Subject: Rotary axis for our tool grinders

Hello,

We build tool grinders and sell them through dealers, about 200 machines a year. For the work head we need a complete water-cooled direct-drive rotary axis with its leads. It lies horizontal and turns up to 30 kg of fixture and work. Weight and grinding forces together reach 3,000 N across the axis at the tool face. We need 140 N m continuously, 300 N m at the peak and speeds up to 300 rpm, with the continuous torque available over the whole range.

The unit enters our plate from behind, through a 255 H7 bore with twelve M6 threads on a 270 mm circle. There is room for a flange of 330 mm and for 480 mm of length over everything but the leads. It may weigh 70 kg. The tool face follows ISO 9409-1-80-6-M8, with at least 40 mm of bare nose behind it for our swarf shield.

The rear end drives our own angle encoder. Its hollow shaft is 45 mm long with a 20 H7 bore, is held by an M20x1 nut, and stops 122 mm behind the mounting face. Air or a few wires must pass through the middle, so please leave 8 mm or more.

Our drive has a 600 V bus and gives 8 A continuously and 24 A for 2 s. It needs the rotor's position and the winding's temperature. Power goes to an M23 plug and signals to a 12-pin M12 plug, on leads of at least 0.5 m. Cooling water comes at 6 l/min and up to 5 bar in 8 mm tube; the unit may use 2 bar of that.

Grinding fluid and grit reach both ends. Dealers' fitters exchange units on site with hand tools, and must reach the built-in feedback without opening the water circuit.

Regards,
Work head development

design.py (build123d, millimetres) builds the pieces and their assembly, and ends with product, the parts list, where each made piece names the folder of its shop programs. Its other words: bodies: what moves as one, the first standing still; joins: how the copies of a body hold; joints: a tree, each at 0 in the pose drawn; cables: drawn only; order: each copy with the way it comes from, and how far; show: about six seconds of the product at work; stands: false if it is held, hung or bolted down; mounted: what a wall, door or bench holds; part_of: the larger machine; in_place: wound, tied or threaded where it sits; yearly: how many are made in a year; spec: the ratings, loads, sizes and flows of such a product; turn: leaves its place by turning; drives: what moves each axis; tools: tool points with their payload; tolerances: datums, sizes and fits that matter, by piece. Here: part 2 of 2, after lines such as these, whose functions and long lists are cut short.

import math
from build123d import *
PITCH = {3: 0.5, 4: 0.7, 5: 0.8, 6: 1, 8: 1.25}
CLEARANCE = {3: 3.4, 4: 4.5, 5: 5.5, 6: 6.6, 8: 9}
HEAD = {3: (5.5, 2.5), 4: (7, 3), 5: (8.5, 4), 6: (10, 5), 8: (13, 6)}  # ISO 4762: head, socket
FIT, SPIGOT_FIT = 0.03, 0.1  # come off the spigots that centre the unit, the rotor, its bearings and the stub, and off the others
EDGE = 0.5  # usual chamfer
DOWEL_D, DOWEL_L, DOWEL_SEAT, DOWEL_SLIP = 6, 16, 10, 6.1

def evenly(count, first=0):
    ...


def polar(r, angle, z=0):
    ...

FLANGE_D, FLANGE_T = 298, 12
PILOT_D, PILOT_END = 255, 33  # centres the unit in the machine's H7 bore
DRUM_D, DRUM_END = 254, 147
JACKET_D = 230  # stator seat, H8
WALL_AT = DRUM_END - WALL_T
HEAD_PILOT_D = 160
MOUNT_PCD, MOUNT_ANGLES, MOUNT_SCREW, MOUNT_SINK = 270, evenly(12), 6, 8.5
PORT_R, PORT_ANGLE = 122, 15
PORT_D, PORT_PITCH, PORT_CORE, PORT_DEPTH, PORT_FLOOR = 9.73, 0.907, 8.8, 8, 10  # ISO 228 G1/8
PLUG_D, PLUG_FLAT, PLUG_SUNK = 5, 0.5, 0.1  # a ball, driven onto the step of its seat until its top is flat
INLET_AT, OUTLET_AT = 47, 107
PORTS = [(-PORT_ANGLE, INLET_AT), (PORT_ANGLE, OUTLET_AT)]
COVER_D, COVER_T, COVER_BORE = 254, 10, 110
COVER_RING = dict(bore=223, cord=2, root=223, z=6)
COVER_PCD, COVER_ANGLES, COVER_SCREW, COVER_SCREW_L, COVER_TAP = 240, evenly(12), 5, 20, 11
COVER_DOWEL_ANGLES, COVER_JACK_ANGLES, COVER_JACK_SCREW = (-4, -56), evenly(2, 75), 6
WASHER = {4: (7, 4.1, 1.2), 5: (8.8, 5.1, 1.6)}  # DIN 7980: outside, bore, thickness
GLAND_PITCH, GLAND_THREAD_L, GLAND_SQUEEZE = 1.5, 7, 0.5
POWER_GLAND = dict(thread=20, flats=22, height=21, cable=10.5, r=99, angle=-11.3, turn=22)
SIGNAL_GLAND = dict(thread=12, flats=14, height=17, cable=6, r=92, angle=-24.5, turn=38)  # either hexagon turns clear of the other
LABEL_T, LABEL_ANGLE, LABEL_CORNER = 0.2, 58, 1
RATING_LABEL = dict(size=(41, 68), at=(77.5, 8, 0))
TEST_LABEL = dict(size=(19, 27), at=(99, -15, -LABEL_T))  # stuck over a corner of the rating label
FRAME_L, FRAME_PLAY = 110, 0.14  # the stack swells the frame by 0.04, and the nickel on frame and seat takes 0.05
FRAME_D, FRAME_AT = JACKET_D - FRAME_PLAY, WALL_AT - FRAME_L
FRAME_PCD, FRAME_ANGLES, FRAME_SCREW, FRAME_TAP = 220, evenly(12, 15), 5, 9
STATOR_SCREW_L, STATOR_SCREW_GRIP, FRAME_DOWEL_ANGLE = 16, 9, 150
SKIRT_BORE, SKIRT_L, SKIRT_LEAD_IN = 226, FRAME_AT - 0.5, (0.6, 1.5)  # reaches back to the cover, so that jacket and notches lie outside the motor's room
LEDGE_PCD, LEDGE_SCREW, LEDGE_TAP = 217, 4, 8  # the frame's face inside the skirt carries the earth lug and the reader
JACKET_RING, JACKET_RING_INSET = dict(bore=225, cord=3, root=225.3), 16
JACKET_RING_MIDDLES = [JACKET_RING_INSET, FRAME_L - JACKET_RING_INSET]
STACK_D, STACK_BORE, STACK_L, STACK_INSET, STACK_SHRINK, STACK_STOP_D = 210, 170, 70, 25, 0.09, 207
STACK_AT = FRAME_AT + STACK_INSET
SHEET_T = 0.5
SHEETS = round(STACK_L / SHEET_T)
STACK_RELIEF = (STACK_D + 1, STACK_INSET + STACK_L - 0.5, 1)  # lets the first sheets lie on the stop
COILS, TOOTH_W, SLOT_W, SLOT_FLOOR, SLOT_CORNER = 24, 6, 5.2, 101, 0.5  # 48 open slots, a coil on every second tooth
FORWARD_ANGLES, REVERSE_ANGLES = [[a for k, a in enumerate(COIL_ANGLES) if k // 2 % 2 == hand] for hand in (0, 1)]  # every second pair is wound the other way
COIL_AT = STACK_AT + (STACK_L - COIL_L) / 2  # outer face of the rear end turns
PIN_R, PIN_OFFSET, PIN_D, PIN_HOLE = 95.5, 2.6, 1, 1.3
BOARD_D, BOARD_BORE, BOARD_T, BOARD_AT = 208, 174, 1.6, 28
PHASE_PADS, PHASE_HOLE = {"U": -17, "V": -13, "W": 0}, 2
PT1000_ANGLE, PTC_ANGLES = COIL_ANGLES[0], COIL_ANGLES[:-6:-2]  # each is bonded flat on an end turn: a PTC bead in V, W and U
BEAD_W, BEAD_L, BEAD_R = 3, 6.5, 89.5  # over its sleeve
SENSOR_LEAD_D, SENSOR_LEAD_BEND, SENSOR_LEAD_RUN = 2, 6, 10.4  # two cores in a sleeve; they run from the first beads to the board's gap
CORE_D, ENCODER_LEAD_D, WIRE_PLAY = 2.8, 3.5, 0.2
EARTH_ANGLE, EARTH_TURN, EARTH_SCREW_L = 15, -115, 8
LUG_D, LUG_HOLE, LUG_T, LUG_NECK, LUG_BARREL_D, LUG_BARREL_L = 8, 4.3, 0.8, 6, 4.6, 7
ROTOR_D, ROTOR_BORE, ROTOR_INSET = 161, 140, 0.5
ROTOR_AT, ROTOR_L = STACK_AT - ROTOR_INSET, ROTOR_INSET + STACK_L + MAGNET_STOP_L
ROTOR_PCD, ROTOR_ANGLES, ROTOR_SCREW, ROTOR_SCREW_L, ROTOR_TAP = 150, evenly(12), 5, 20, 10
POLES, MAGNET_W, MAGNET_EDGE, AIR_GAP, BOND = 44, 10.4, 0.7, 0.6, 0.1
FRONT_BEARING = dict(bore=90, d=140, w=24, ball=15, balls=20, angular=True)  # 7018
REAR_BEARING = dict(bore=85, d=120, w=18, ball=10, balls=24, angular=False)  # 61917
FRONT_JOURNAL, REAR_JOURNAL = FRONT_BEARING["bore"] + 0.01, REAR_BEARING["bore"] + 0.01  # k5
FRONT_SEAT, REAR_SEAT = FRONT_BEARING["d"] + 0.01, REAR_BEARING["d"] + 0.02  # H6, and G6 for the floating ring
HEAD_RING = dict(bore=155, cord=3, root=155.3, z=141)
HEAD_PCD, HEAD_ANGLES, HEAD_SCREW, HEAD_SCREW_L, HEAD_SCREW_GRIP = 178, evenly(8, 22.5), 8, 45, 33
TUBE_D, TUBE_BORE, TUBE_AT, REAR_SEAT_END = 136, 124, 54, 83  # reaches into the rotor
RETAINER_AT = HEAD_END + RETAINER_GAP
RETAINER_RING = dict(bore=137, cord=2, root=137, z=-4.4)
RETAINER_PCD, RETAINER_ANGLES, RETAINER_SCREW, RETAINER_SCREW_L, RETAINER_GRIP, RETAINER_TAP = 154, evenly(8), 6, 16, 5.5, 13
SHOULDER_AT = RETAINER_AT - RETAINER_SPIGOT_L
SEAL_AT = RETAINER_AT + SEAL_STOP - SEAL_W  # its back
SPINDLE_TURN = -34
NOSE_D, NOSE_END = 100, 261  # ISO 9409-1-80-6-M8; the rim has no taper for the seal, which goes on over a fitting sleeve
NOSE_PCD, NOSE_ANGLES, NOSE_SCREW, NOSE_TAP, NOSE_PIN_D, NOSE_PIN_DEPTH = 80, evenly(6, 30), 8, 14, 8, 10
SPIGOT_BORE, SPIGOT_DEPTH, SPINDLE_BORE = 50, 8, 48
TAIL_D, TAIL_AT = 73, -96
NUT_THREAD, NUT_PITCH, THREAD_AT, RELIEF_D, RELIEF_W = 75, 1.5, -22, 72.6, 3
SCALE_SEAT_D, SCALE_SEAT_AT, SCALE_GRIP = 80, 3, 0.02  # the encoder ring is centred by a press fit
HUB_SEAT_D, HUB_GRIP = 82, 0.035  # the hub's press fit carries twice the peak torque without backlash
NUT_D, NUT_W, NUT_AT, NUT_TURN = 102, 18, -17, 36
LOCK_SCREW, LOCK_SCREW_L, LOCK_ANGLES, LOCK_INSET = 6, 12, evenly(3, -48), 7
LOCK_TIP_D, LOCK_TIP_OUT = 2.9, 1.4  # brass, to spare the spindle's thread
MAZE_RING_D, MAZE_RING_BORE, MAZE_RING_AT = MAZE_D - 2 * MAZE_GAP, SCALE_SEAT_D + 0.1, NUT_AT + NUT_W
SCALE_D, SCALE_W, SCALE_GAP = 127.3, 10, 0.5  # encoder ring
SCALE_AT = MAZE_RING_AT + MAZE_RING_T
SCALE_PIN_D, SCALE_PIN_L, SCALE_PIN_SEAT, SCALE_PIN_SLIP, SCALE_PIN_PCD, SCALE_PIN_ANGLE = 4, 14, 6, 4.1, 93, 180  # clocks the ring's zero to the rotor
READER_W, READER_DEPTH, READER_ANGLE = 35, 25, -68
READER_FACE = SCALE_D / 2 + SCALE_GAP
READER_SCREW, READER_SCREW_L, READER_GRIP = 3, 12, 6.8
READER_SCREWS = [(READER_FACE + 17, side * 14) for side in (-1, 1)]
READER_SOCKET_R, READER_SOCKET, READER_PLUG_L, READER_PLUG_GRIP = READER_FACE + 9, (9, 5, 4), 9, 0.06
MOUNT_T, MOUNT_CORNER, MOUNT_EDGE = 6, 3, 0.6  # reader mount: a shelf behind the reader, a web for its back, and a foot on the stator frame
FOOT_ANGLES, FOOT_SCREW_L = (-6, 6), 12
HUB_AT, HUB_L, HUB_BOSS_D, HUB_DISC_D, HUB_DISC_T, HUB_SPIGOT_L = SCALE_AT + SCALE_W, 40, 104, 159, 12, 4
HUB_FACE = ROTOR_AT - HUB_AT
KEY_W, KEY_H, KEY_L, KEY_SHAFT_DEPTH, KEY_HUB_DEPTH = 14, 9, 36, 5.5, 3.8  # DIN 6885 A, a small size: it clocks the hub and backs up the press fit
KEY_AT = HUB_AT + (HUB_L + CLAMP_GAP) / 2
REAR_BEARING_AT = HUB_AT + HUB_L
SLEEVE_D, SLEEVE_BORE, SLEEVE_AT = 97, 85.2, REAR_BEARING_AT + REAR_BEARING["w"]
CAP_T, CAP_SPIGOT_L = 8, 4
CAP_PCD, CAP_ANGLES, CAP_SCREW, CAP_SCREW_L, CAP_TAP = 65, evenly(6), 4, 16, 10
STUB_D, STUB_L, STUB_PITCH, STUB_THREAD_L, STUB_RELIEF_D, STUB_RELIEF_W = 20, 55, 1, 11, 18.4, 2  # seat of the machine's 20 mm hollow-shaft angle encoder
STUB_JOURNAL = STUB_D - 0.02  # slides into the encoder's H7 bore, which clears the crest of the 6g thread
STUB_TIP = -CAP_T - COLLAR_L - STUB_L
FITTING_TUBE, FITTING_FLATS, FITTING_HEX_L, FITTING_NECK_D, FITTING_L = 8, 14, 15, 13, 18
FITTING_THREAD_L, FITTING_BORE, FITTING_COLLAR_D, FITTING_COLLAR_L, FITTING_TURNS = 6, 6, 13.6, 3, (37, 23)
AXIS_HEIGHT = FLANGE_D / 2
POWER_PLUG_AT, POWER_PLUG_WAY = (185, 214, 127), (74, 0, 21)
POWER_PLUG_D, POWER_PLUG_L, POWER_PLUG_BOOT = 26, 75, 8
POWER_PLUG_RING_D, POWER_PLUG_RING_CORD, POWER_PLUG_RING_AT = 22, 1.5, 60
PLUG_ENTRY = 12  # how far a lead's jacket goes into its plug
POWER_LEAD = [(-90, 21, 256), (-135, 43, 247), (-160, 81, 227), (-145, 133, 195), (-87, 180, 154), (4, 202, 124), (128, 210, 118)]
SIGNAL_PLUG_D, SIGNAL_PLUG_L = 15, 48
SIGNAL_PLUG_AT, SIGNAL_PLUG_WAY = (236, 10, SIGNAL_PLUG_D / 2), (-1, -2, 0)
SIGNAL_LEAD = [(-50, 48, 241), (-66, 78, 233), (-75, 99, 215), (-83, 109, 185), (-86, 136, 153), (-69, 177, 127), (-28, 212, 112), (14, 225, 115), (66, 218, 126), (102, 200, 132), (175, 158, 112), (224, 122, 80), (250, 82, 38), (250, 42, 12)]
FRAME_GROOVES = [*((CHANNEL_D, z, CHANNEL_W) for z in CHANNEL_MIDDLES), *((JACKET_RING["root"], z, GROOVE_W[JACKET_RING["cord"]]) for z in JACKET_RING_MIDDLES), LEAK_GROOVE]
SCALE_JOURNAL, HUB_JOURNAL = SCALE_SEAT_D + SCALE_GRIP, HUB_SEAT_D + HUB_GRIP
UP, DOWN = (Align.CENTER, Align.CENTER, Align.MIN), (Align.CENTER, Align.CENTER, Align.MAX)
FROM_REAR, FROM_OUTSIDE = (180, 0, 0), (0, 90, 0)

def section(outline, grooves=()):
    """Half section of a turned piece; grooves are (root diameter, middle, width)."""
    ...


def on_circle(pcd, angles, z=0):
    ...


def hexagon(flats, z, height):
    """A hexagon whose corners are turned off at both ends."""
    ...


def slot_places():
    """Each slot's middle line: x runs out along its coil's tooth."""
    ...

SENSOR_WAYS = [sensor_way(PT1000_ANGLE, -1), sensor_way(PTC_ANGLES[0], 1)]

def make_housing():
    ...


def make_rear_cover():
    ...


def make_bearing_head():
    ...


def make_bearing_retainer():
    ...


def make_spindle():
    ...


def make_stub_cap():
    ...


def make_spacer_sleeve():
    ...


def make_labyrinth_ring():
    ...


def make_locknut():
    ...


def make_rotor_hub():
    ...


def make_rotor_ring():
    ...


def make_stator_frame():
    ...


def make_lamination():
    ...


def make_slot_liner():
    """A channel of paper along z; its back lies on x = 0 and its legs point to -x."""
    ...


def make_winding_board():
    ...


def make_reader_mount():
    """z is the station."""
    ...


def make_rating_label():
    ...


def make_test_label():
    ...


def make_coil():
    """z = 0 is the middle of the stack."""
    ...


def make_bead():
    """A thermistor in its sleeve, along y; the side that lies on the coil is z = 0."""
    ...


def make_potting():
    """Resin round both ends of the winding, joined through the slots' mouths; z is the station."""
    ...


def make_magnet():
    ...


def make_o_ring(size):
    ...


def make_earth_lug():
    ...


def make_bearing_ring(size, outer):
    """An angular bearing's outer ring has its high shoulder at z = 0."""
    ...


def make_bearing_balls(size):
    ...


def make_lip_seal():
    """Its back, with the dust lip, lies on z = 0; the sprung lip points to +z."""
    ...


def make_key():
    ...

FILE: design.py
def make_encoder_ring():
    with BuildPart() as ring:
        revolve(section(([(SCALE_D, 0, 0.3), (SCALE_D, SCALE_W, 0.3)], [(SCALE_SEAT_D, 0, EDGE), (SCALE_SEAT_D, SCALE_W, EDGE)])), axis=Axis.Z)
        with on_circle(SCALE_PIN_PCD, [SCALE_PIN_ANGLE]):
            Hole(SCALE_PIN_SLIP / 2)
    return ring.part


def reader_plug_body(length, grip=0):
    """The keyed outline of the reader's plug, from the socket's floor outward."""
    with BuildPart() as body:
        with BuildSketch(Plane.XZ.offset(READER_SOCKET[2] - READER_W / 2)):
            with Locations((READER_SOCKET_R, SCALE_W / 2)):
                Rectangle(READER_SOCKET[0] + grip, READER_SOCKET[1] + grip)
                Rectangle(2, READER_SOCKET[1] / 2 + 1, align=(Align.CENTER, Align.MIN))
        extrude(amount=-length)
    return body.part


def make_encoder_reader():
    with BuildPart() as reader:
        with BuildSketch():
            with Locations((READER_FACE, 0)):
                RectangleRounded(READER_DEPTH, READER_W, 1.5, align=(Align.MIN, Align.CENTER))
        extrude(amount=SCALE_W)
        with Locations(*[(*p, SCALE_W) for p in READER_SCREWS]):
            CounterBoreHole(CLEARANCE[READER_SCREW] / 2, 2.9, SCALE_W - READER_GRIP)
        add(reader_plug_body(READER_SOCKET[2]), mode=Mode.SUBTRACT)
    return reader.part


def make_reader_plug():
    return reader_plug_body(READER_PLUG_L, READER_PLUG_GRIP)


# ---------------------------------------------------------------- bought pieces: fittings, glands, plugs
def make_fitting_body():
    with BuildPart() as body:
        add(hexagon(FITTING_FLATS, 0, FITTING_HEX_L))
        Cylinder(FITTING_NECK_D / 2, FITTING_L, align=UP)
        Cylinder(PORT_D / 2, FITTING_THREAD_L, align=DOWN)
        chamfer(body.edges().group_by(Axis.Z)[0] + body.edges().group_by(Axis.Z)[-1], EDGE)
        Hole(FITTING_BORE / 2)
        with Locations((0, 0, FITTING_L)):
            Hole(FITTING_TUBE / 2 + 0.1, FITTING_HEX_L)
            Hole(FITTING_TUBE / 2 + 1, 6)
        with Locations((0, 0, FITTING_L - 3.5)):
            Cylinder(FITTING_TUBE / 2 + 1.5, 2.5, align=DOWN, mode=Mode.SUBTRACT)  # holds the collar's barb
    return body.part


def make_fitting_collar():
    sleeve, top = FITTING_TUBE + 2, FITTING_L + FITTING_COLLAR_L
    with BuildPart() as collar:
        revolve(section(([(sleeve, FITTING_L - 4.5), (sleeve + 0.8, FITTING_L - 3.5), (sleeve, FITTING_L - 3.5), (sleeve, FITTING_L + 1), (FITTING_COLLAR_D, FITTING_L + 1), (FITTING_COLLAR_D, top, EDGE)],
                         [(FITTING_TUBE + 0.2, FITTING_L - 4.5), (FITTING_TUBE + 0.2, top, 0.4)])), axis=Axis.Z)
    return collar.part


def make_wall_plug():
    """A ball; its flattened top lies on z = 0."""
    with BuildPart() as plug:
        with Locations((0, 0, PLUG_FLAT - PLUG_D / 2)):
            Sphere(PLUG_D / 2)
        split(bisect_by=Plane.XY, keep=Keep.BOTTOM)
    return plug.part


def make_gland_body(gland):
    h = gland["height"]
    with BuildPart() as body:
        with Locations((0, 0, -GLAND_THREAD_L)):
            Cylinder(gland["thread"] / 2, GLAND_THREAD_L + 0.4 * h, align=UP)
        chamfer(body.edges().group_by(Axis.Z)[0], 0.8)
        Cylinder(gland["thread"] / 2 - 1, 0.75 * h, align=UP)
        add(hexagon(gland["flats"], 0, 0.18 * h))
        Hole(gland["cable"] / 2 + 1)
    return body.part


def make_gland_nut(gland):
    h = gland["height"]
    with BuildPart() as nut:
        with Locations((0, 0, 0.4 * h)):
            Cylinder(gland["flats"] / 2 - 0.5, 0.55 * h, align=UP)
        fillet(nut.edges().group_by(Axis.Z)[-1], 0.13 * h)
        add(hexagon(gland["flats"], 0.4 * h, 0.18 * h))
        Cylinder(gland["thread"] / 2 - 1, 0.75 * h, align=UP, mode=Mode.SUBTRACT)
        Hole(gland["cable"] / 2 + 1)
    return nut.part


def make_gland_seal(gland):
    h, d = gland["height"], gland["cable"]
    with BuildPart() as seal:
        revolve(section(([(d + 2 + GLAND_SQUEEZE, 0.3 * h), (d + 2 + GLAND_SQUEEZE, h, 0.4)], [(d + 0.1, 0.3 * h), (d + 0.1, h)])), axis=Axis.Z)
    return seal.part


def make_power_plug_shell():
    """M23 coupling; the lead enters at z = 0."""
    d, boot, length = POWER_PLUG_D, POWER_PLUG_BOOT, POWER_PLUG_L
    nut_end, body_end, neck_end = boot + 17, length - 19, length - 14
    with BuildPart() as shell:
        revolve(section(([(d - 2, boot), (d - 2, boot + 8), (d - 1, boot + 8), (d - 1, nut_end), (d, nut_end), (d, body_end, 1), (23, body_end), (23, neck_end), (21.5, neck_end), (21.5, length, EDGE)],
                         [(14, boot), (14, body_end), (19, body_end), (19, length)]), [(d - 2, nut_end - 3, 0.8), (d - 2, nut_end - 1, 0.8), (POWER_PLUG_RING_D - POWER_PLUG_RING_CORD, POWER_PLUG_RING_AT, POWER_PLUG_RING_CORD)]), axis=Axis.Z)
        add(hexagon(d - 2, boot, 8))
        Hole(7)
        with on_circle(d + 1, [a + side for a in (-24, -8, 8, 24) for side in (0, 180)], nut_end + 1):  # grip flutes
            Cylinder(1.3, body_end - nut_end - 3, align=UP, mode=Mode.SUBTRACT)
        with on_circle(d, evenly(2, 90), nut_end):  # spanner flats
            Box(2, d, body_end - nut_end, align=UP, mode=Mode.SUBTRACT)
        with on_circle(21.5, evenly(3, 20), length):  # quick-lock keyways
            Box(1, 3, 10, align=DOWN, mode=Mode.SUBTRACT)
    return shell.part


def make_power_plug_ring():
    with BuildPart() as ring:
        with Locations((0, 0, POWER_PLUG_RING_AT)):
            Torus(POWER_PLUG_RING_D / 2, POWER_PLUG_RING_CORD / 2)
    return ring.part


def make_power_plug_insert():
    """Cable boot and contact carrier with its pins."""
    boot, length = POWER_PLUG_BOOT, POWER_PLUG_L
    with BuildPart() as insert:
        Cylinder(10, boot, align=UP)
        fillet(insert.edges().group_by(Axis.Z)[0], 3.5)
        Cylinder(7, length - 14, align=UP)
        with on_circle(9, evenly(6), length - 14):
            Cylinder(1, 10, align=UP)
        Cylinder(POWER_GLAND["cable"] / 2 + 0.05, PLUG_ENTRY, align=UP, mode=Mode.SUBTRACT)
    return insert.part


def make_signal_plug():
    """M12 plug; the lead enters at z = 0."""
    d, length = SIGNAL_PLUG_D, SIGNAL_PLUG_L
    with BuildPart() as plug:
        revolve(section(([(9, 0), (11, 10), (d - 1, 12), (d - 1, 30), (d, 30), (d, length - 9, EDGE), (12, length - 9), (12, length, EDGE)],
                         [(SIGNAL_GLAND["cable"] + 0.1, 0), (SIGNAL_GLAND["cable"] + 0.1, PLUG_ENTRY), (0, PLUG_ENTRY), (0, length - 8), (8.4, length - 8), (8.4, length)])), axis=Axis.Z)
        with on_circle(6, evenly(9), length - 8):
            Cylinder(0.3, 6, align=UP)
        with on_circle(2.2, evenly(3), length - 8):
            Cylinder(0.3, 6, align=UP)
    return plug.part


# ---------------------------------------------------------------- bought pieces: fasteners
def make_screw(size, length):
    head, socket = HEAD[size]
    with BuildPart() as screw:
        Cylinder(head / 2, size, align=UP)
        chamfer(screw.edges().group_by(Axis.Z)[-1], 0.08 * size)
        Cylinder(size / 2, length, align=DOWN)
        chamfer(screw.edges().group_by(Axis.Z)[0], min(0.6, 0.12 * size))
        with BuildSketch(Plane.XY.offset(size)):
            RegularPolygon(socket / 2, 6, major_radius=False)
        extrude(amount=-0.55 * size, mode=Mode.SUBTRACT)
    return screw.part


def make_lock_screw():
    """The end of its tip lies on z = 0."""
    with BuildPart() as screw:
        with Locations((0, 0, LOCK_TIP_OUT)):
            Cylinder(LOCK_SCREW / 2, LOCK_SCREW_L - LOCK_TIP_OUT, align=UP)
            chamfer(screw.edges().filter_by(GeomType.CIRCLE), 0.6)
            Cylinder(LOCK_TIP_D / 2, LOCK_TIP_OUT, align=UP, mode=Mode.SUBTRACT)
        with BuildSketch(Plane.XY.offset(LOCK_SCREW_L)):
            RegularPolygon(LOCK_SCREW / 4, 6, major_radius=False)
        extrude(amount=-3.5, mode=Mode.SUBTRACT)
    return screw.part


def make_lock_tip():
    with BuildPart() as tip:
        Cylinder(LOCK_TIP_D / 2, 2 * LOCK_TIP_OUT, align=UP)
        chamfer(tip.edges().sort_by(Axis.Z)[0], 0.2)
    return tip.part


def make_spring_washer(size):
    d, bore, thickness = WASHER[size]
    with BuildPart() as washer:
        Cylinder(d / 2, thickness, align=UP)
        Hole(bore / 2)
        with Locations(Location((d / 2, 0, thickness / 2), (30, 0, 0))):
            Box(d / 2, 0.3, 4 * thickness, mode=Mode.SUBTRACT)
    return washer.part


def make_dowel(d, length):
    with BuildPart() as pin:
        Cylinder(d / 2, length, align=UP)
        chamfer(pin.edges().filter_by(GeomType.CIRCLE), EDGE)
    return pin.part


# ---------------------------------------------------------------- places
UNIT = Location(Plane((0, 0, AXIS_HEIGHT), x_dir=(0, 0, 1), z_dir=(1, 0, 0)))
REARWARD = Rot(*FROM_REAR)


def at(z=0, angle=0, r=0):
    return UNIT * Rot(0, 0, angle) * Pos(r, 0, z)


def turning(z=0, angle=0, r=0):
    return at(z, SPINDLE_TURN + angle, r)


def gland_place(gland):
    return at(-COVER_T, gland["angle"], gland["r"]) * Rot(0, 0, gland["turn"]) * REARWARD


def label_place(film):
    return at(-COVER_T, LABEL_ANGLE) * Pos(*film["at"]) * REARWARD


FITTING_PLACES = [at(0, angle, PORT_R) * Rot(0, 0, turn) * REARWARD for (angle, _), turn in zip(PORTS, FITTING_TURNS)]
FRONT_PAIR = [at(SHOULDER_AT - FRONT_BEARING["w"]) * way for way in (REARWARD, Rot(0, 0, 0))]  # back to back
LUG_PLACE = at(FRAME_AT, EARTH_ANGLE, LEDGE_PCD / 2) * Rot(0, 0, EARTH_TURN) * REARWARD
LOCK_PLACES = [at(NUT_AT + LOCK_INSET, NUT_TURN + angle, NUT_THREAD / 2) * Rot(*FROM_OUTSIDE) for angle in LOCK_ANGLES]
READER_PLACE = at(SCALE_AT, READER_ANGLE)
POWER_PLUG_PLACE = Location(Plane(POWER_PLUG_AT, z_dir=POWER_PLUG_WAY, x_dir=Vector(0, 1, 0).cross(Vector(POWER_PLUG_WAY)))) * Rot(0, 0, 25)
SIGNAL_PLUG_PLACE = Location(Plane(SIGNAL_PLUG_AT, z_dir=SIGNAL_PLUG_WAY))

if __name__ == "__main__":
    lamination, liner, coil, magnet, bead = make_lamination(), make_slot_liner(), make_coil(), make_magnet(), make_bead()
    jacket_ring, dowel, washer, wall_plug = make_o_ring(JACKET_RING), make_dowel(DOWEL_D, DOWEL_L), make_spring_washer(COVER_SCREW), make_wall_plug()
    fitting_body, fitting_collar, lock_screw, lock_tip = make_fitting_body(), make_fitting_collar(), make_lock_screw(), make_lock_tip()
    front_outer, front_inner, front_balls = make_bearing_ring(FRONT_BEARING, True), make_bearing_ring(FRONT_BEARING, False), make_bearing_balls(FRONT_BEARING)
    cover_screw, stator_screw, rotor_screw = make_screw(COVER_SCREW, COVER_SCREW_L), make_screw(FRAME_SCREW, STATOR_SCREW_L), make_screw(ROTOR_SCREW, ROTOR_SCREW_L)
    head_screw, retainer_screw = make_screw(HEAD_SCREW, HEAD_SCREW_L), make_screw(RETAINER_SCREW, RETAINER_SCREW_L)
    cap_screw, reader_screw, foot_screw = make_screw(CAP_SCREW, CAP_SCREW_L), make_screw(READER_SCREW, READER_SCREW_L), make_screw(LEDGE_SCREW, FOOT_SCREW_L)
    assembly = Compound(children=[
        at() * make_housing(),  # Housing-1
        *[at(z, angle, DRUM_D / 2 - PLUG_SUNK) * Rot(*FROM_OUTSIDE) * wall_plug for angle, z in PORTS],  # Wall plug
        *[place * fitting_body for place in FITTING_PLACES],  # Fitting body
        *[place * fitting_collar for place in FITTING_PLACES],  # Fitting collar
        *[at(DOWEL_SEAT - DOWEL_L, angle, COVER_PCD / 2) * dowel for angle in COVER_DOWEL_ANGLES],  # Dowel
        at(WALL_AT + DOWEL_SEAT - DOWEL_L, FRAME_DOWEL_ANGLE, FRAME_PCD / 2) * dowel,  # Dowel-3
        at(FRAME_AT) * make_stator_frame(),  # Stator frame-1
        *[at(STACK_AT + k * SHEET_T) * lamination for k in reversed(range(SHEETS))],  # Lamination
        *[at(STACK_AT + STACK_L / 2) * place * Pos(SLOT_FLOOR, 0) * liner for place in slot_places()],  # Slot liner
        *[at(STACK_AT + STACK_L / 2, angle) * coil for angle in FORWARD_ANGLES],  # Coil
        *[at(STACK_AT + STACK_L / 2, angle) * coil for angle in REVERSE_ANGLES],  # Reverse coil
        *[at(COIL_AT, angle, BEAD_R) * bead for angle in PTC_ANGLES],  # PTC bead
        at(COIL_AT, PT1000_ANGLE, BEAD_R) * bead,  # Pt1000 bead-1
        at(BOARD_AT) * make_winding_board(),  # Winding board-1
        at() * make_potting(),  # Potting-1
        *[at(FRAME_AT + z) * jacket_ring for z in JACKET_RING_MIDDLES],  # Jacket ring
        *[at(WALL_AT + STATOR_SCREW_GRIP, angle, FRAME_PCD / 2) * stator_screw for angle in FRAME_ANGLES],  # Stator screw
        at() * make_bearing_head(),  # Bearing head-1
        at(HEAD_RING["z"]) * make_o_ring(HEAD_RING),  # Head ring-1
        *[at(DRUM_END + HEAD_SCREW_GRIP, angle, HEAD_PCD / 2) * head_screw for angle in HEAD_ANGLES],  # Head screw
        *[place * front_outer for place in FRONT_PAIR],  # Front outer ring
        *[place * front_balls for place in FRONT_PAIR],  # Front balls
        *[place * front_inner for place in FRONT_PAIR],  # Front inner ring
        at(REAR_BEARING_AT) * make_bearing_ring(REAR_BEARING, True),  # Rear outer ring-1
        at(REAR_BEARING_AT) * make_bearing_balls(REAR_BEARING),  # Rear balls-1
        at(REAR_BEARING_AT) * make_bearing_ring(REAR_BEARING, False),  # Rear inner ring-1
        at(RETAINER_AT) * make_bearing_retainer(),  # Bearing retainer-1
        at(RETAINER_AT + RETAINER_RING["z"]) * make_o_ring(RETAINER_RING),  # Retainer ring-1
        at(SEAL_AT) * make_lip_seal(),  # Lip seal-1
        *[at(RETAINER_AT + RETAINER_GRIP, angle, RETAINER_PCD / 2) * retainer_screw for angle in RETAINER_ANGLES],  # Retainer screw
        turning() * make_spindle(),  # Spindle-1
        turning(SLEEVE_AT) * make_spacer_sleeve(),  # Spacer sleeve-1
        turning(KEY_AT, 0, HUB_SEAT_D / 2 - KEY_SHAFT_DEPTH) * make_key(),  # Key-1
        turning(HUB_AT) * make_rotor_hub(),  # Rotor hub-1
        turning(ROTOR_AT) * make_rotor_ring(),  # Rotor ring-1
        *[turning(STACK_AT, angle) * magnet for angle in evenly(POLES)[::2]],  # North magnet
        *[turning(STACK_AT, angle) * magnet for angle in evenly(POLES)[1::2]],  # South magnet
        *[turning(ROTOR_AT - HUB_DISC_T, angle, ROTOR_PCD / 2) * REARWARD * rotor_screw for angle in ROTOR_ANGLES],  # Rotor screw
        turning(SCALE_AT) * make_encoder_ring(),  # Encoder ring-1
        turning(HUB_AT + SCALE_PIN_SEAT - SCALE_PIN_L, SCALE_PIN_ANGLE, SCALE_PIN_PCD / 2) * make_dowel(SCALE_PIN_D, SCALE_PIN_L),  # Encoder pin-1
        turning(MAZE_RING_AT) * make_labyrinth_ring(),  # Labyrinth ring-1
        at(NUT_AT, NUT_TURN) * make_locknut(),  # Locknut-1
        *[place * lock_screw for place in LOCK_PLACES],  # Lock screw
        *[place * lock_tip for place in LOCK_PLACES],  # Lock tip
        turning(TAIL_AT) * make_stub_cap(),  # Stub cap-1
        *[turning(TAIL_AT - CAP_T, angle, CAP_PCD / 2) * REARWARD * cap_screw for angle in CAP_ANGLES],  # Cap screw
        at() * make_rear_cover(),  # Rear cover-1
        at(COVER_RING["z"]) * make_o_ring(COVER_RING),  # Cover ring-1
        *[at(-COVER_T, angle, COVER_PCD / 2) * REARWARD * washer for angle in COVER_ANGLES],  # Spring washer
        *[at(-COVER_T - WASHER[COVER_SCREW][2], angle, COVER_PCD / 2) * REARWARD * cover_screw for angle in COVER_ANGLES],  # Cover screw
        LUG_PLACE * make_earth_lug(),  # Earth lug-1
        LUG_PLACE * Pos(0, 0, LUG_T) * make_spring_washer(LEDGE_SCREW),  # Earth washer-1
        LUG_PLACE * Pos(0, 0, LUG_T + WASHER[LEDGE_SCREW][2]) * make_screw(LEDGE_SCREW, EARTH_SCREW_L),  # Earth screw-1
        at(0, READER_ANGLE) * make_reader_mount(),  # Reader mount-1
        *[at(FRAME_AT - MOUNT_T, READER_ANGLE + angle, LEDGE_PCD / 2) * REARWARD * foot_screw for angle in FOOT_ANGLES],  # Mount screw
        READER_PLACE * make_encoder_reader(),  # Encoder reader-1
        READER_PLACE * make_reader_plug(),  # Reader plug-1
        *[READER_PLACE * Pos(*p, READER_GRIP) * reader_screw for p in READER_SCREWS],  # Reader screw
        gland_place(POWER_GLAND) * make_gland_body(POWER_GLAND),  # Power gland body-1
        gland_place(POWER_GLAND) * make_gland_nut(POWER_GLAND),  # Power gland nut-1
        gland_place(POWER_GLAND) * make_gland_seal(POWER_GLAND),  # Power gland seal-1
        gland_place(SIGNAL_GLAND) * make_gland_body(SIGNAL_GLAND),  # Signal gland body-1
        gland_place(SIGNAL_GLAND) * make_gland_nut(SIGNAL_GLAND),  # Signal gland nut-1
        gland_place(SIGNAL_GLAND) * make_gland_seal(SIGNAL_GLAND),  # Signal gland seal-1
        label_place(RATING_LABEL) * make_rating_label(),  # Rating label-1
        label_place(TEST_LABEL) * make_test_label(),  # Test label-1
        POWER_PLUG_PLACE * make_power_plug_shell(),  # Power plug shell-1
        POWER_PLUG_PLACE * make_power_plug_insert(),  # Power plug insert-1
        POWER_PLUG_PLACE * make_power_plug_ring(),  # Power plug ring-1
        SIGNAL_PLUG_PLACE * make_signal_plug(),  # Signal plug-1
    ])


# ---------------------------------------------------------------- product
def copies(name, count):
    return [f"{name}-{k + 1}" for k in range(count)]


def point(place):
    return [round(v, 3) for v in place.position]


def way(place, direction=(0, 0, 1)):
    return [round(v, 4) for v in (place * Pos(*direction)).position - place.position]


def put(names, direction, travel):
    return {"put": [names] if isinstance(names, str) else names, "from": direction, "travel": travel}


def made(folder, material, finish, *threads):
    return {"folder": folder, "material": material, "finish": finish, **({"threads": list(threads)} if threads else {})}


def bought(name, material, finish, grams, *threads):
    return {"bought": name, "material": material, "finish": finish, "grams": grams, **({"threads": list(threads)} if threads else {})}


def screw(size, length, finish="blackened steel"):
    return {"bought": f"ISO4762 M{size}x{length}", "finish": finish}


def o_ring(size, rubber):
    return {"bought": f"ORING {size['bore']}x{size['cord']}", "material": f"rubber {rubber}", "finish": "black rubber"}


def thread(male, d, pitch, start, end):
    return {"male": male, "d": d, "pitch": pitch, "from": list(start), "to": list(end)}


def held(*seats):
    """Each seat is (diameter, z, band about that diameter), and its x if it lies off the axis."""
    return {"general": "ISO 2768-mK", "features": [{"at": [x[0] if x else 0, 0, z], "d": d, "size": band} for d, z, band, *x in seats]}


def cable(d, finish, *stops):
    return {"d": d, "finish": finish, "through": [["stator", list(p), list(w)] for p, w in stops]}


def lead(gland, finish, course, plug):
    """From the gland's inner mouth, through it and along its course into the plug."""
    place = gland_place(gland)
    mouth, entry = point(place * Pos(0, 0, gland["height"] + 2)), point(plug)
    line = [Vector(p) for p in (mouth, *course, entry)]
    between = [(p, (((b - p).normalized() + (p - a).normalized()).normalized())) for a, p, b in zip(line, line[1:], line[2:])]
    return cable(gland["cable"], finish, (point(place * Pos(0, 0, -GLAND_THREAD_L)), REAR), (mouth, REAR), *between, (entry, way(plug)), (point(plug * Pos(0, 0, PLUG_ENTRY)), way(plug)))


def core_start(gland, spread, angle):
    """Where a core leaves the jacket, at the gland's inner mouth."""
    return point(at(GLAND_THREAD_L - COVER_T, gland["angle"], gland["r"]) * Pos(*polar(spread, angle))), FRONT


def core_to_board(start, angle):
    return cable(CORE_D, "black plastic", start, (point(at(FRAME_AT, angle, PIN_R)), FRONT), (point(at(BOARD_AT, angle, PIN_R)), FRONT))


def lead_to_bead(start, path):
    return cable(SENSOR_LEAD_D, "white rubber", start, *[(point(UNIT * Pos(path @ t)), way(UNIT, path % t)) for t in (0, 0.25, 0.5, 0.625, 0.75, 0.875, 1)])


def bead_to_bead(first, second):
    inset = math.degrees((BEAD_L / 2 - 0.5) / BEAD_R)
    places = [at(COIL_AT - BEAD_W / 2, angle, BEAD_R) for angle in (first - inset, (first + second) / 2, second + inset)]
    return cable(SENSOR_LEAD_D, "white rubber", *[(point(place), way(place, (0, -1, 0))) for place in places])


FRONT, REAR = [1, 0, 0], [-1, 0, 0]
LAMINATIONS, LINERS = copies("Lamination", SHEETS), copies("Slot liner", 2 * COILS)
MAGNETS = copies("North magnet", POLES // 2) + copies("South magnet", POLES // 2)
COIL_COPIES = copies("Coil", len(FORWARD_ANGLES)) + copies("Reverse coil", len(REVERSE_ANGLES))
COIL_BY_ANGLE = dict(zip(FORWARD_ANGLES + REVERSE_ANGLES, COIL_COPIES))
MAGNET_ANGLES = evenly(POLES)[::2] + evenly(POLES)[1::2]
BEADS = [*copies("PTC bead", len(PTC_ANGLES)), "Pt1000 bead-1"]
ROTOR_SCREWS, CAP_SCREWS = copies("Rotor screw", len(ROTOR_ANGLES)), copies("Cap screw", len(CAP_ANGLES))
LOCK_SCREWS, LOCK_TIPS = copies("Lock screw", len(LOCK_ANGLES)), copies("Lock tip", len(LOCK_ANGLES))
LOCK_NAME = f"set screw with brass tip M{LOCK_SCREW} x {LOCK_SCREW_L}, socket 3"
COIL_NAME = "tooth coil, 87 turns of 0.75 mm enamelled copper wire, class H, 0.65 ohm, 8 A, wound"
FRONT_NAME, REAR_NAME = "angular contact ball bearing 7018, 90 x 140 x 24, matched pair, greased", "deep groove ball bearing 61917, 85 x 120 x 18, greased"
ENCODER_NAME = "magnetic encoder ring and reader 127, bore 80, absolute 20 bit, BiSS, 5 V 0.6 W"
MAGNET_NAME = "NdFeB arc magnet N42SH 70 x 10.4 x 3.8, epoxy coated,"
FITTING_NAME = "push-in fitting G1/8, 8 mm tube, straight, for water, 10 bar"
POWER_GLAND_NAME, SIGNAL_GLAND_NAME = "brass EMC cable gland M20 x 1.5, 22 across flats, cable 6 to 12 mm, IP68", "brass EMC cable gland M12 x 1.5, cable 3 to 6.5 mm, IP68"
POWER_PLUG_NAME = "M23 power plug, 6 pins, 630 V 28 A"
LUG_MOUTH = LUG_PLACE * Pos(LUG_NECK + LUG_BARREL_L, 0, LUG_BARREL_D / 2)
READER_PLUG_END = READER_PLACE * Pos(READER_SOCKET_R, READER_W / 2 - READER_SOCKET[2] + READER_PLUG_L, SCALE_W / 2)

product = {
    "name": "Water-cooled direct-drive rotary axis",
    "yearly": 200,
    "pieces": {
        "Housing": made("housing", "steel C45", "plated steel"),
        "Rear cover": made("rear_cover", "steel C45", "plated steel"),
        "Bearing head": made("bearing_head", "steel C45", "plated steel"),
        "Bearing retainer": made("bearing_retainer", "steel C45", "plated steel"),
        "Spindle": made("spindle", "alloy steel 42CrMo4", "ground steel", thread(True, NUT_THREAD, NUT_PITCH, (0, 0, THREAD_AT + 1), (0, 0, SCALE_SEAT_AT - RELIEF_W))),
        "Locknut": made("locknut", "alloy steel 42CrMo4", "blackened steel", thread(False, NUT_THREAD, NUT_PITCH, (0, 0, 0), (0, 0, NUT_W))),
        "Stub cap": made("stub_cap", "alloy steel 42CrMo4", "ground steel"),
        "Spacer sleeve": made("spacer_sleeve", "steel C45", "ground steel"),
        "Labyrinth ring": made("labyrinth_ring", "steel C45", "blackened steel"),
        "Rotor hub": made("rotor_hub", "steel C45", "blackened steel"),
        "Rotor ring": made("rotor_ring", "structural steel S355", "blackened steel"),
        "Stator frame": made("stator_frame", "structural steel S355", "nickel"),
        "Lamination": made("lamination", "electrical steel M400-50A", "steel"),
        "Slot liner": made("slot_liner", "aramid paper", "white plastic"),
        "Winding board": made("winding_board", "FR4", "green plastic"),
        "Reader mount": made("reader_mount", "aluminium 6061-T6", "aluminium"),
        "Rating label": made("rating_label", "PET", "#d4d4d6 plastic"),
        "Test label": made("test_label", "PET", "#d6d0c4 plastic"),
        "Coil": bought(f"{COIL_NAME} clockwise", "copper", "copper", 66),
        "Reverse coil": bought(f"{COIL_NAME} anticlockwise", "copper", "copper", 66),
        "North magnet": bought(f"{MAGNET_NAME} north outside", "neodymium", "#3a3a3e paint", 20.5),
        "South magnet": bought(f"{MAGNET_NAME} south outside", "neodymium", "#3a3a3e paint", 20.5),
        "Potting": bought("epoxy potting resin, heat-conducting, class H", "epoxy", "black plastic", 655),
        "PTC bead": bought("PTC thermistor 130 C, DIN 44082, in a double sleeve with its leads, reinforced insulation 4 kV", "ceramic", "blue plastic", 0.3),
        "Pt1000 bead": bought("Pt1000 temperature sensor, in a double sleeve with its leads, reinforced insulation 4 kV", "ceramic", "white plastic", 0.3),
        "Jacket ring": o_ring(JACKET_RING, "FKM"),
        "Cover ring": o_ring(COVER_RING, "NBR"),
        "Head ring": o_ring(HEAD_RING, "NBR"),
        "Retainer ring": o_ring(RETAINER_RING, "NBR"),
        "Earth lug": bought("crimp ring terminal M4, bare, 1.5-2.5 mm2", "copper", "tin", 1),
        "Front outer ring": bought(FRONT_NAME, "bearing steel", "ground steel", 480),
        "Front inner ring": bought(FRONT_NAME, "bearing steel", "ground steel", 370),
        "Front balls": bought(FRONT_NAME, "bearing steel", "ground steel", 300),
        "Rear outer ring": bought(REAR_NAME, "bearing steel", "ground steel", 240),
        "Rear inner ring": bought(REAR_NAME, "bearing steel", "ground steel", 190),
        "Rear balls": bought(REAR_NAME, "bearing steel", "ground steel", 120),
        "Lip seal": bought("rotary shaft seal 100 x 120 x 12, type AS, nbr", "rubber", "black rubber", 91),
        "Key": bought(f"parallel key DIN6885 A {KEY_W} x {KEY_H} x {KEY_L}, steel C45", "steel C45", "bright steel", 28),
        "Lock screw": bought(LOCK_NAME, "steel, 45H", "blackened steel", 1.6, thread(True, LOCK_SCREW, PITCH[LOCK_SCREW], (0, 0, LOCK_TIP_OUT), (0, 0, LOCK_SCREW_L))),
        "Lock tip": bought(LOCK_NAME, "brass", "brass", 0.16),
        "Encoder ring": bought(ENCODER_NAME, "mild steel S235", "blackened steel", 590),
        "Encoder reader": bought(ENCODER_NAME, "zinc die casting", "zinc", 32),
        "Reader plug": bought("keyed friction-lock plug, 6 pins, 1.25 mm pitch", "PA6", "white plastic", 0.5),
        "Fitting body": bought(FITTING_NAME, "brass", "nickel", 17, thread(True, PORT_D, PORT_PITCH, (0, 0, 0), (0, 0, -FITTING_THREAD_L))),
        "Fitting collar": bought(FITTING_NAME, "pom", "#1f7fe0 plastic", 0.5),
        "Wall plug": bought("sealing ball 5 mm, soft stainless steel, to drive in", "stainless steel 304", "steel", 0.5),

        "Power gland body": bought(POWER_GLAND_NAME, "brass", "nickel", 27, thread(True, POWER_GLAND["thread"], GLAND_PITCH, (0, 0, 0), (0, 0, -GLAND_THREAD_L))),
        "Power gland nut": bought(POWER_GLAND_NAME, "brass", "nickel", 14),
        "Power gland seal": bought(POWER_GLAND_NAME, "rubber", "grey rubber", 0.8),
        "Signal gland body": bought(SIGNAL_GLAND_NAME, "brass", "nickel", 9, thread(True, SIGNAL_GLAND["thread"], GLAND_PITCH, (0, 0, 0), (0, 0, -GLAND_THREAD_L))),
        "Signal gland nut": bought(SIGNAL_GLAND_NAME, "brass", "nickel", 5),
        "Signal gland seal": bought(SIGNAL_GLAND_NAME, "rubber", "grey rubber", 0.4),
        "Power plug shell": bought(POWER_PLUG_NAME, "zinc die casting", "nickel", 110),
        "Power plug insert": bought(POWER_PLUG_NAME, "PA6", "black plastic", 20),
        "Power plug ring": bought(POWER_PLUG_NAME, "rubber", "black rubber", 0.2),
        "Signal plug": bought("M12 signal plug, 12 pins, shielded, 30 V 1.5 A", "zinc die casting", "nickel", 25),
        "Dowel": {"bought": f"ISO2338 {DOWEL_D}x{DOWEL_L}"},
        "Encoder pin": {"bought": f"ISO2338 {SCALE_PIN_D}x{SCALE_PIN_L}"},
        "Earth washer": bought("spring lock washer M4, DIN 7980, square section, 4.1 x 7 x 1.2", "zinc steel", "zinc steel", 0.2),
        "Spring washer": bought("spring lock washer M5, DIN 7980, square section, 5.1 x 8.8 x 1.6", "zinc steel", "zinc steel", 0.42),
        "Cover screw": screw(COVER_SCREW, COVER_SCREW_L, "zinc steel"),
        "Cap screw": screw(CAP_SCREW, CAP_SCREW_L, "zinc steel"),
        "Earth screw": screw(LEDGE_SCREW, EARTH_SCREW_L, "zinc steel"),
        "Mount screw": screw(LEDGE_SCREW, FOOT_SCREW_L, "zinc steel"),
        "Reader screw": screw(READER_SCREW, READER_SCREW_L, "zinc steel"),
        "Stator screw": screw(FRAME_SCREW, STATOR_SCREW_L),
        "Rotor screw": screw(ROTOR_SCREW, ROTOR_SCREW_L),
        "Head screw": screw(HEAD_SCREW, HEAD_SCREW_L),
        "Retainer screw": screw(RETAINER_SCREW, RETAINER_SCREW_L),
    },
    "bodies": {
        "stator": ["Housing-1"],
        "spindle": ["Spindle-1", *copies("Front inner ring", 2), *copies("Front balls", 2), "Rear inner ring-1", "Rear balls-1", "Spacer sleeve-1", "Key-1", "Rotor hub-1", "Rotor ring-1", *MAGNETS, *ROTOR_SCREWS,
                    "Encoder ring-1", "Encoder pin-1", "Labyrinth ring-1", "Locknut-1", *LOCK_SCREWS, *LOCK_TIPS, "Stub cap-1", *CAP_SCREWS],
    },
    # The fittings are set in thread sealant, the screws of rotor, cap, stator, head, retainer, mount and reader in thread locker; joins lists neither
    "joins": [
        *[[sheet, "Stator frame-1", "press"] for sheet in LAMINATIONS[int(STACK_RELIEF[2] / SHEET_T):]],  # the frame is shrunk on
        *[[a, b, "glue"] for a, b in zip(LAMINATIONS, LAMINATIONS[1:])],  # bonding varnish
        *[[name, "Potting-1", "glue"] for name in (*LINERS, *COIL_COPIES, *BEADS, "Winding board-1", "Stator frame-1")],
        *[[name, "Winding board-1", "solder"] for name in COIL_COPIES],
        *[[name, COIL_BY_ANGLE[angle], "glue"] for name, angle in zip(BEADS, (*PTC_ANGLES, PT1000_ANGLE))],
        *[[name, "Rotor ring-1", "glue"] for name in MAGNETS],
        *[[name, "Housing-1", "press"] for name in copies("Dowel", 3)],
        *[[name, "Housing-1", "press"] for name in copies("Wall plug", len(PORTS))],
        *[[name, "Spindle-1", "press"] for name in (*copies("Front inner ring", 2), "Rear inner ring-1", "Key-1", "Rotor hub-1", "Encoder ring-1")],
        ["Encoder pin-1", "Rotor hub-1", "press"],
        ["Lip seal-1", "Bearing retainer-1", "press"],  # its rubber jacket is sold 0.3 over size and drawn as it sits
        ["Reader plug-1", "Encoder reader-1", "press"],
        ["Rating label-1", "Rear cover-1", "glue"],
        ["Test label-1", "Rating label-1", "glue"],
    ],
    # The bands keep the rotor within 0.1 of the stator's axis, the hub tight, and the bearings on k5 and in H6 and G6;
    # pilot and stub slide into the machine's and the encoder's H7 bores, and the nose has the fits of ISO 9409-1
    "tolerances": {
        "Housing": held(*[(JACKET_D, z, "H7") for z in (FRAME_AT, (INLET_AT + OUTLET_AT) / 2, WALL_AT - 1)], (HEAD_PILOT_D, HEAD_RING["z"], "H7"), (PILOT_D - FIT, (FLANGE_T + PILOT_END) / 2, "js7")),
        "Stator frame": held((FRAME_D, 0, "js7"), *[(FRAME_D, z + width / 2 + 1, "js7") for _, z, width in FRAME_GROOVES]),
        "Bearing head": held(*[(HEAD_PILOT_D - FIT, z, "js7") for z in (WALL_AT + 2, DRUM_END - 1)], (FRONT_SEAT, SHOULDER_AT, "JS6"), (REAR_SEAT, SLEEVE_AT, "JS6")),
        "Rotor hub": held((ROTOR_BORE - FIT, HUB_FACE + HUB_SPIGOT_L / 2, "js7"), (HUB_SEAT_D, HUB_FACE, "JS6")),
        "Rotor ring": held((ROTOR_BORE, HUB_SPIGOT_L, "H7")),
        "Spindle": held((SCALE_JOURNAL, SCALE_AT, "js5"), (HUB_JOURNAL, KEY_AT, "js5"), (REAR_JOURNAL, SLEEVE_AT, "js5"), (FRONT_JOURNAL, SHOULDER_AT - FRONT_BEARING["w"], "js5"),
                        (NOSE_D, NOSE_END - 1, "h8"), (SPIGOT_BORE, NOSE_END - SPIGOT_DEPTH / 2, "H7"), (NOSE_PIN_D, NOSE_END - NOSE_PIN_DEPTH / 2, "H7", NOSE_PCD / 2)),
        "Stub cap": held((STUB_JOURNAL, STUB_TIP + STUB_L / 2, "js7")),
    },
    "joints": [{"name": "turn", "type": "hinge", "on": "stator", "moves": "spindle", "at": point(at(SHOULDER_AT - FRONT_BEARING["w"])), "axis": FRONT}],
    # 17.5 N m per ampere and 8 A with water cooling; the peak takes up to 24 A, as the teeth saturate.
    # 300 rpm on a 600 V bus; at rated torque the drive weakens the field from 260 rpm.
    "drives": [{"joint": "turn", "by": ["Stator frame-1", "Rotor ring-1"], "rated": 140, "peak": 300, "speed": 1800, "brake": False}],
    "tools": [{"on": "Spindle-1", "at": point(at(NOSE_END)), "payload_kg": 30}],
    # Supplies, both from the servo drive in the machine's cabinet, which also holds the mains fuses, the current limit and the stop circuit:
    #   motor, three phases from a 600 V bus, 8 A, 24 A for 2 s (the drive's I2t limit, still to be set to 1 s at standstill): M23 plug, orange lead 4 x 1.5 mm2, pads U, V, W of the winding board, 24 coils in star
    #   earth: fourth core of the orange lead to the lug on the stator frame; both shields end in their glands
    #   encoder, 5 V 0.12 A, clock and data to the drive's feedback input: M12 plug, six cores of the grey lead, keyed plug on the reader
    #   three PTC beads in series to the drive's trip input, and the Pt1000 to its temperature input: four cores of the grey lead, as two sleeved pairs that touch no pad of the board
    #   stop: the drive brakes with peak torque, then takes the torque off and shorts the phases; a load that is out of balance can still swing, as the unit has no clamp
    # Both leads belong to the stator. With the glands' nuts slack the cover slides along them, and nothing inside is wired to it; order lists no cables
    "cables": [
        lead(POWER_GLAND, "#e8712c rubber", POWER_LEAD, POWER_PLUG_PLACE),
        lead(SIGNAL_GLAND, "#858b8b rubber", SIGNAL_LEAD, SIGNAL_PLUG_PLACE),
        *[core_to_board(core_start(POWER_GLAND, 2.5, turn), angle) for turn, angle in zip((315, 225, 135), PHASE_PADS.values())],
        cable(CORE_D, "#9cbf2a plastic", core_start(POWER_GLAND, 2.5, 45), (point(LUG_MOUTH), way(LUG_MOUTH, REAR)), (point(LUG_MOUTH * Pos(1 - LUG_BARREL_L, 0)), way(LUG_MOUTH, REAR))),
        *[lead_to_bead(core_start(SIGNAL_GLAND, 2, turn), path) for turn, path in zip((35, -35), SENSOR_WAYS)],
        *[bead_to_bead(first, second) for first, second in zip(PTC_ANGLES, PTC_ANGLES[1:])],
        cable(ENCODER_LEAD_D, "black plastic", core_start(SIGNAL_GLAND, 1, 180), (point(READER_PLUG_END), way(READER_PLUG_END, (0, -1, 0)))),
    ],
    "order": [
        {"put": ["Housing-1"]},
        *[put(f"Wall plug-{k + 1}", way(at(0, angle), FRONT), 10) for k, (angle, _) in enumerate(PORTS)],
        put(copies("Dowel", 2), REAR, 15),
        put("Dowel-3", FRONT, 25),
        {"group": "stator", "steps": [
            {"group": "stack", "steps": [{"put": LAMINATIONS[:1]}, *[put(sheet, REAR, 5) for sheet in LAMINATIONS[1:]]]},
            {"put": ["@stack"]},
            put("Stator frame-1", FRONT, FRAME_L + SKIRT_L),  # at 130 C
            put(LINERS, REAR, FRAME_L + SKIRT_L),
            *[put(name, way(at(0, angle), REAR), 25) for angle, name in COIL_BY_ANGLE.items()],
            put(BEADS, REAR, 45),
            put("Winding board-1", REAR, 35),
            {"put": ["Potting-1"], "in_place": "poured"},  # round a core in the bore
            put("Jacket ring-1", REAR, 45),
            put("Jacket ring-2", FRONT, 25),
        ]},
        put("@stator", REAR, WALL_AT + 10),
        put(copies("Stator screw", len(FRAME_ANGLES)), FRONT, 30),
        *[put([f"Fitting body-{k}", f"Fitting collar-{k}"], REAR, 15) for k in (1, 2)],  # the jacket is tested now, and stays shut from here on
        {"group": "head", "steps": [{"put": ["Bearing head-1"]}, put("Head ring-1", REAR, 95)]},
        put("@head", FRONT, DRUM_END - TUBE_AT + 10),
        put(copies("Head screw", len(HEAD_ANGLES)), FRONT, 65),
        {"group": "shaft", "steps": [
            {"put": ["Spindle-1"]},
            *[put([f"Front inner ring-{k}", f"Front balls-{k}", f"Front outer ring-{k}"], REAR, 300) for k in (2, 1)],
            put("Spacer sleeve-1", REAR, 250),
        ]},
        put("@shaft", FRONT, 300),
        {"group": "retainer", "steps": [{"put": ["Bearing retainer-1"]}, put("Lip seal-1", REAR, 30), put("Retainer ring-1", REAR, 10)]},
        put("@retainer", FRONT, 80),  # over a tapered fitting sleeve on the nose, for the seal
        put(copies("Retainer screw", len(RETAINER_ANGLES)), FRONT, 30),  # crosswise to 3 N m, 20 kN on the outer rings
        put(["Rear inner ring-1", "Rear balls-1", "Rear outer ring-1"], REAR, 180),
        {"put": ["Key-1"], "path": [way(turning(), (12, 0, 0)), [-160, 0, 0]]},
        {"group": "rotor", "steps": [
            {"put": ["Rotor ring-1"]},
            *[put(name, way(turning(0, angle), FRONT), 10) for name, angle in zip(MAGNETS, MAGNET_ANGLES)],  # each is laid into its notch, against the shoulder
            put("Rotor hub-1", REAR, 20),
            put(ROTOR_SCREWS, REAR, 30),
            put("Encoder pin-1", REAR, 15),
        ]},
        put("@rotor", REAR, 220),  # over a keyed guide sleeve on the tail, and pressed home with 40 kN by a bar through the spindle
        put("Encoder ring-1", REAR, 120),  # at 70 C
        put("Labyrinth ring-1", REAR, 115),
        put("Locknut-1", REAR, 105),  # to 40 kN, which overcomes both press fits and closes the column
        *[put(names, way(place), 20) for *names, place in zip(LOCK_SCREWS, LOCK_TIPS, LOCK_PLACES)],
        put("Earth lug-1", REAR, 30),
        put("Earth washer-1", REAR, 30),
        put("Earth screw-1", REAR, 35),
        {"group": "reader", "steps": [{"put": ["Reader mount-1"]}, put("Encoder reader-1", FRONT, 15), put(copies("Reader screw", len(READER_SCREWS)), FRONT, 25)]},
        put("@reader", REAR, 50),
        put(copies("Mount screw", len(FOOT_ANGLES)), REAR, 35),  # the gap lies open to a feeler gauge
        put("Reader plug-1", way(READER_PLACE, (0, 1, 0)), 10),
        {"group": "cover", "steps": [
            {"put": ["Rear cover-1"]},
            put("Cover ring-1", FRONT, 10),
            *[put([f"{kind} gland body-1", f"{kind} gland nut-1", f"{kind} gland seal-1"], REAR, 35) for kind in ("Power", "Signal")],
            put("Rating label-1", REAR, 10),
            put("Test label-1", REAR, 10),
        ]},
        put("@cover", REAR, 120),  # along both leads; then the glands' nuts are tightened, the large one first
        put(copies("Spring washer", len(COVER_ANGLES)), REAR, 10),
        put(copies("Cover screw", len(COVER_ANGLES)), REAR, 30),
        put("Stub cap-1", REAR, 15),
        put(CAP_SCREWS, REAR, 25),
        put(["Power plug shell-1", "Power plug insert-1", "Power plug ring-1"], way(POWER_PLUG_PLACE), 30),
        put("Signal plug-1", way(SIGNAL_PLUG_PLACE), 30),
    ],
    "show": [
        {"move": {"turn": 90}, "seconds": 0.9},
        {"move": {"turn": 180}, "seconds": 0.9},
        {"move": {"turn": -90}, "seconds": 1.4},
        {"move": {"turn": 720}, "seconds": 3, "steady": True},
    ],
    "stands": False,
    "mounted": ["Housing-1"],
    "part_of": "machine tool",
    "spec": {
        "grams": 55000,
        "size": [None, None, None],
        "volts": 600,
        "watts": 5800,  # 4.4 kW at the nose and 1.4 kW into the water
        "mates": [["Housing-1", f"PCD {MOUNT_PCD}"], ["Spindle-1", f"PCD {NOSE_PCD}"]],
        "loads": [{"joint": "turn", "newton_metres": 300}, {"on": "Spindle-1", "newtons": 3000, "way": [0, 0, -1], "at": point(at(NOSE_END))}],
        "flows": [{"of": "water", "bar": 5, "in": point(FITTING_PLACES[0] * Pos(0, 0, FITTING_HEX_L)), "out": point(FITTING_PLACES[1] * Pos(0, 0, FITTING_HEX_L)), "bore": 4}],
    },
}
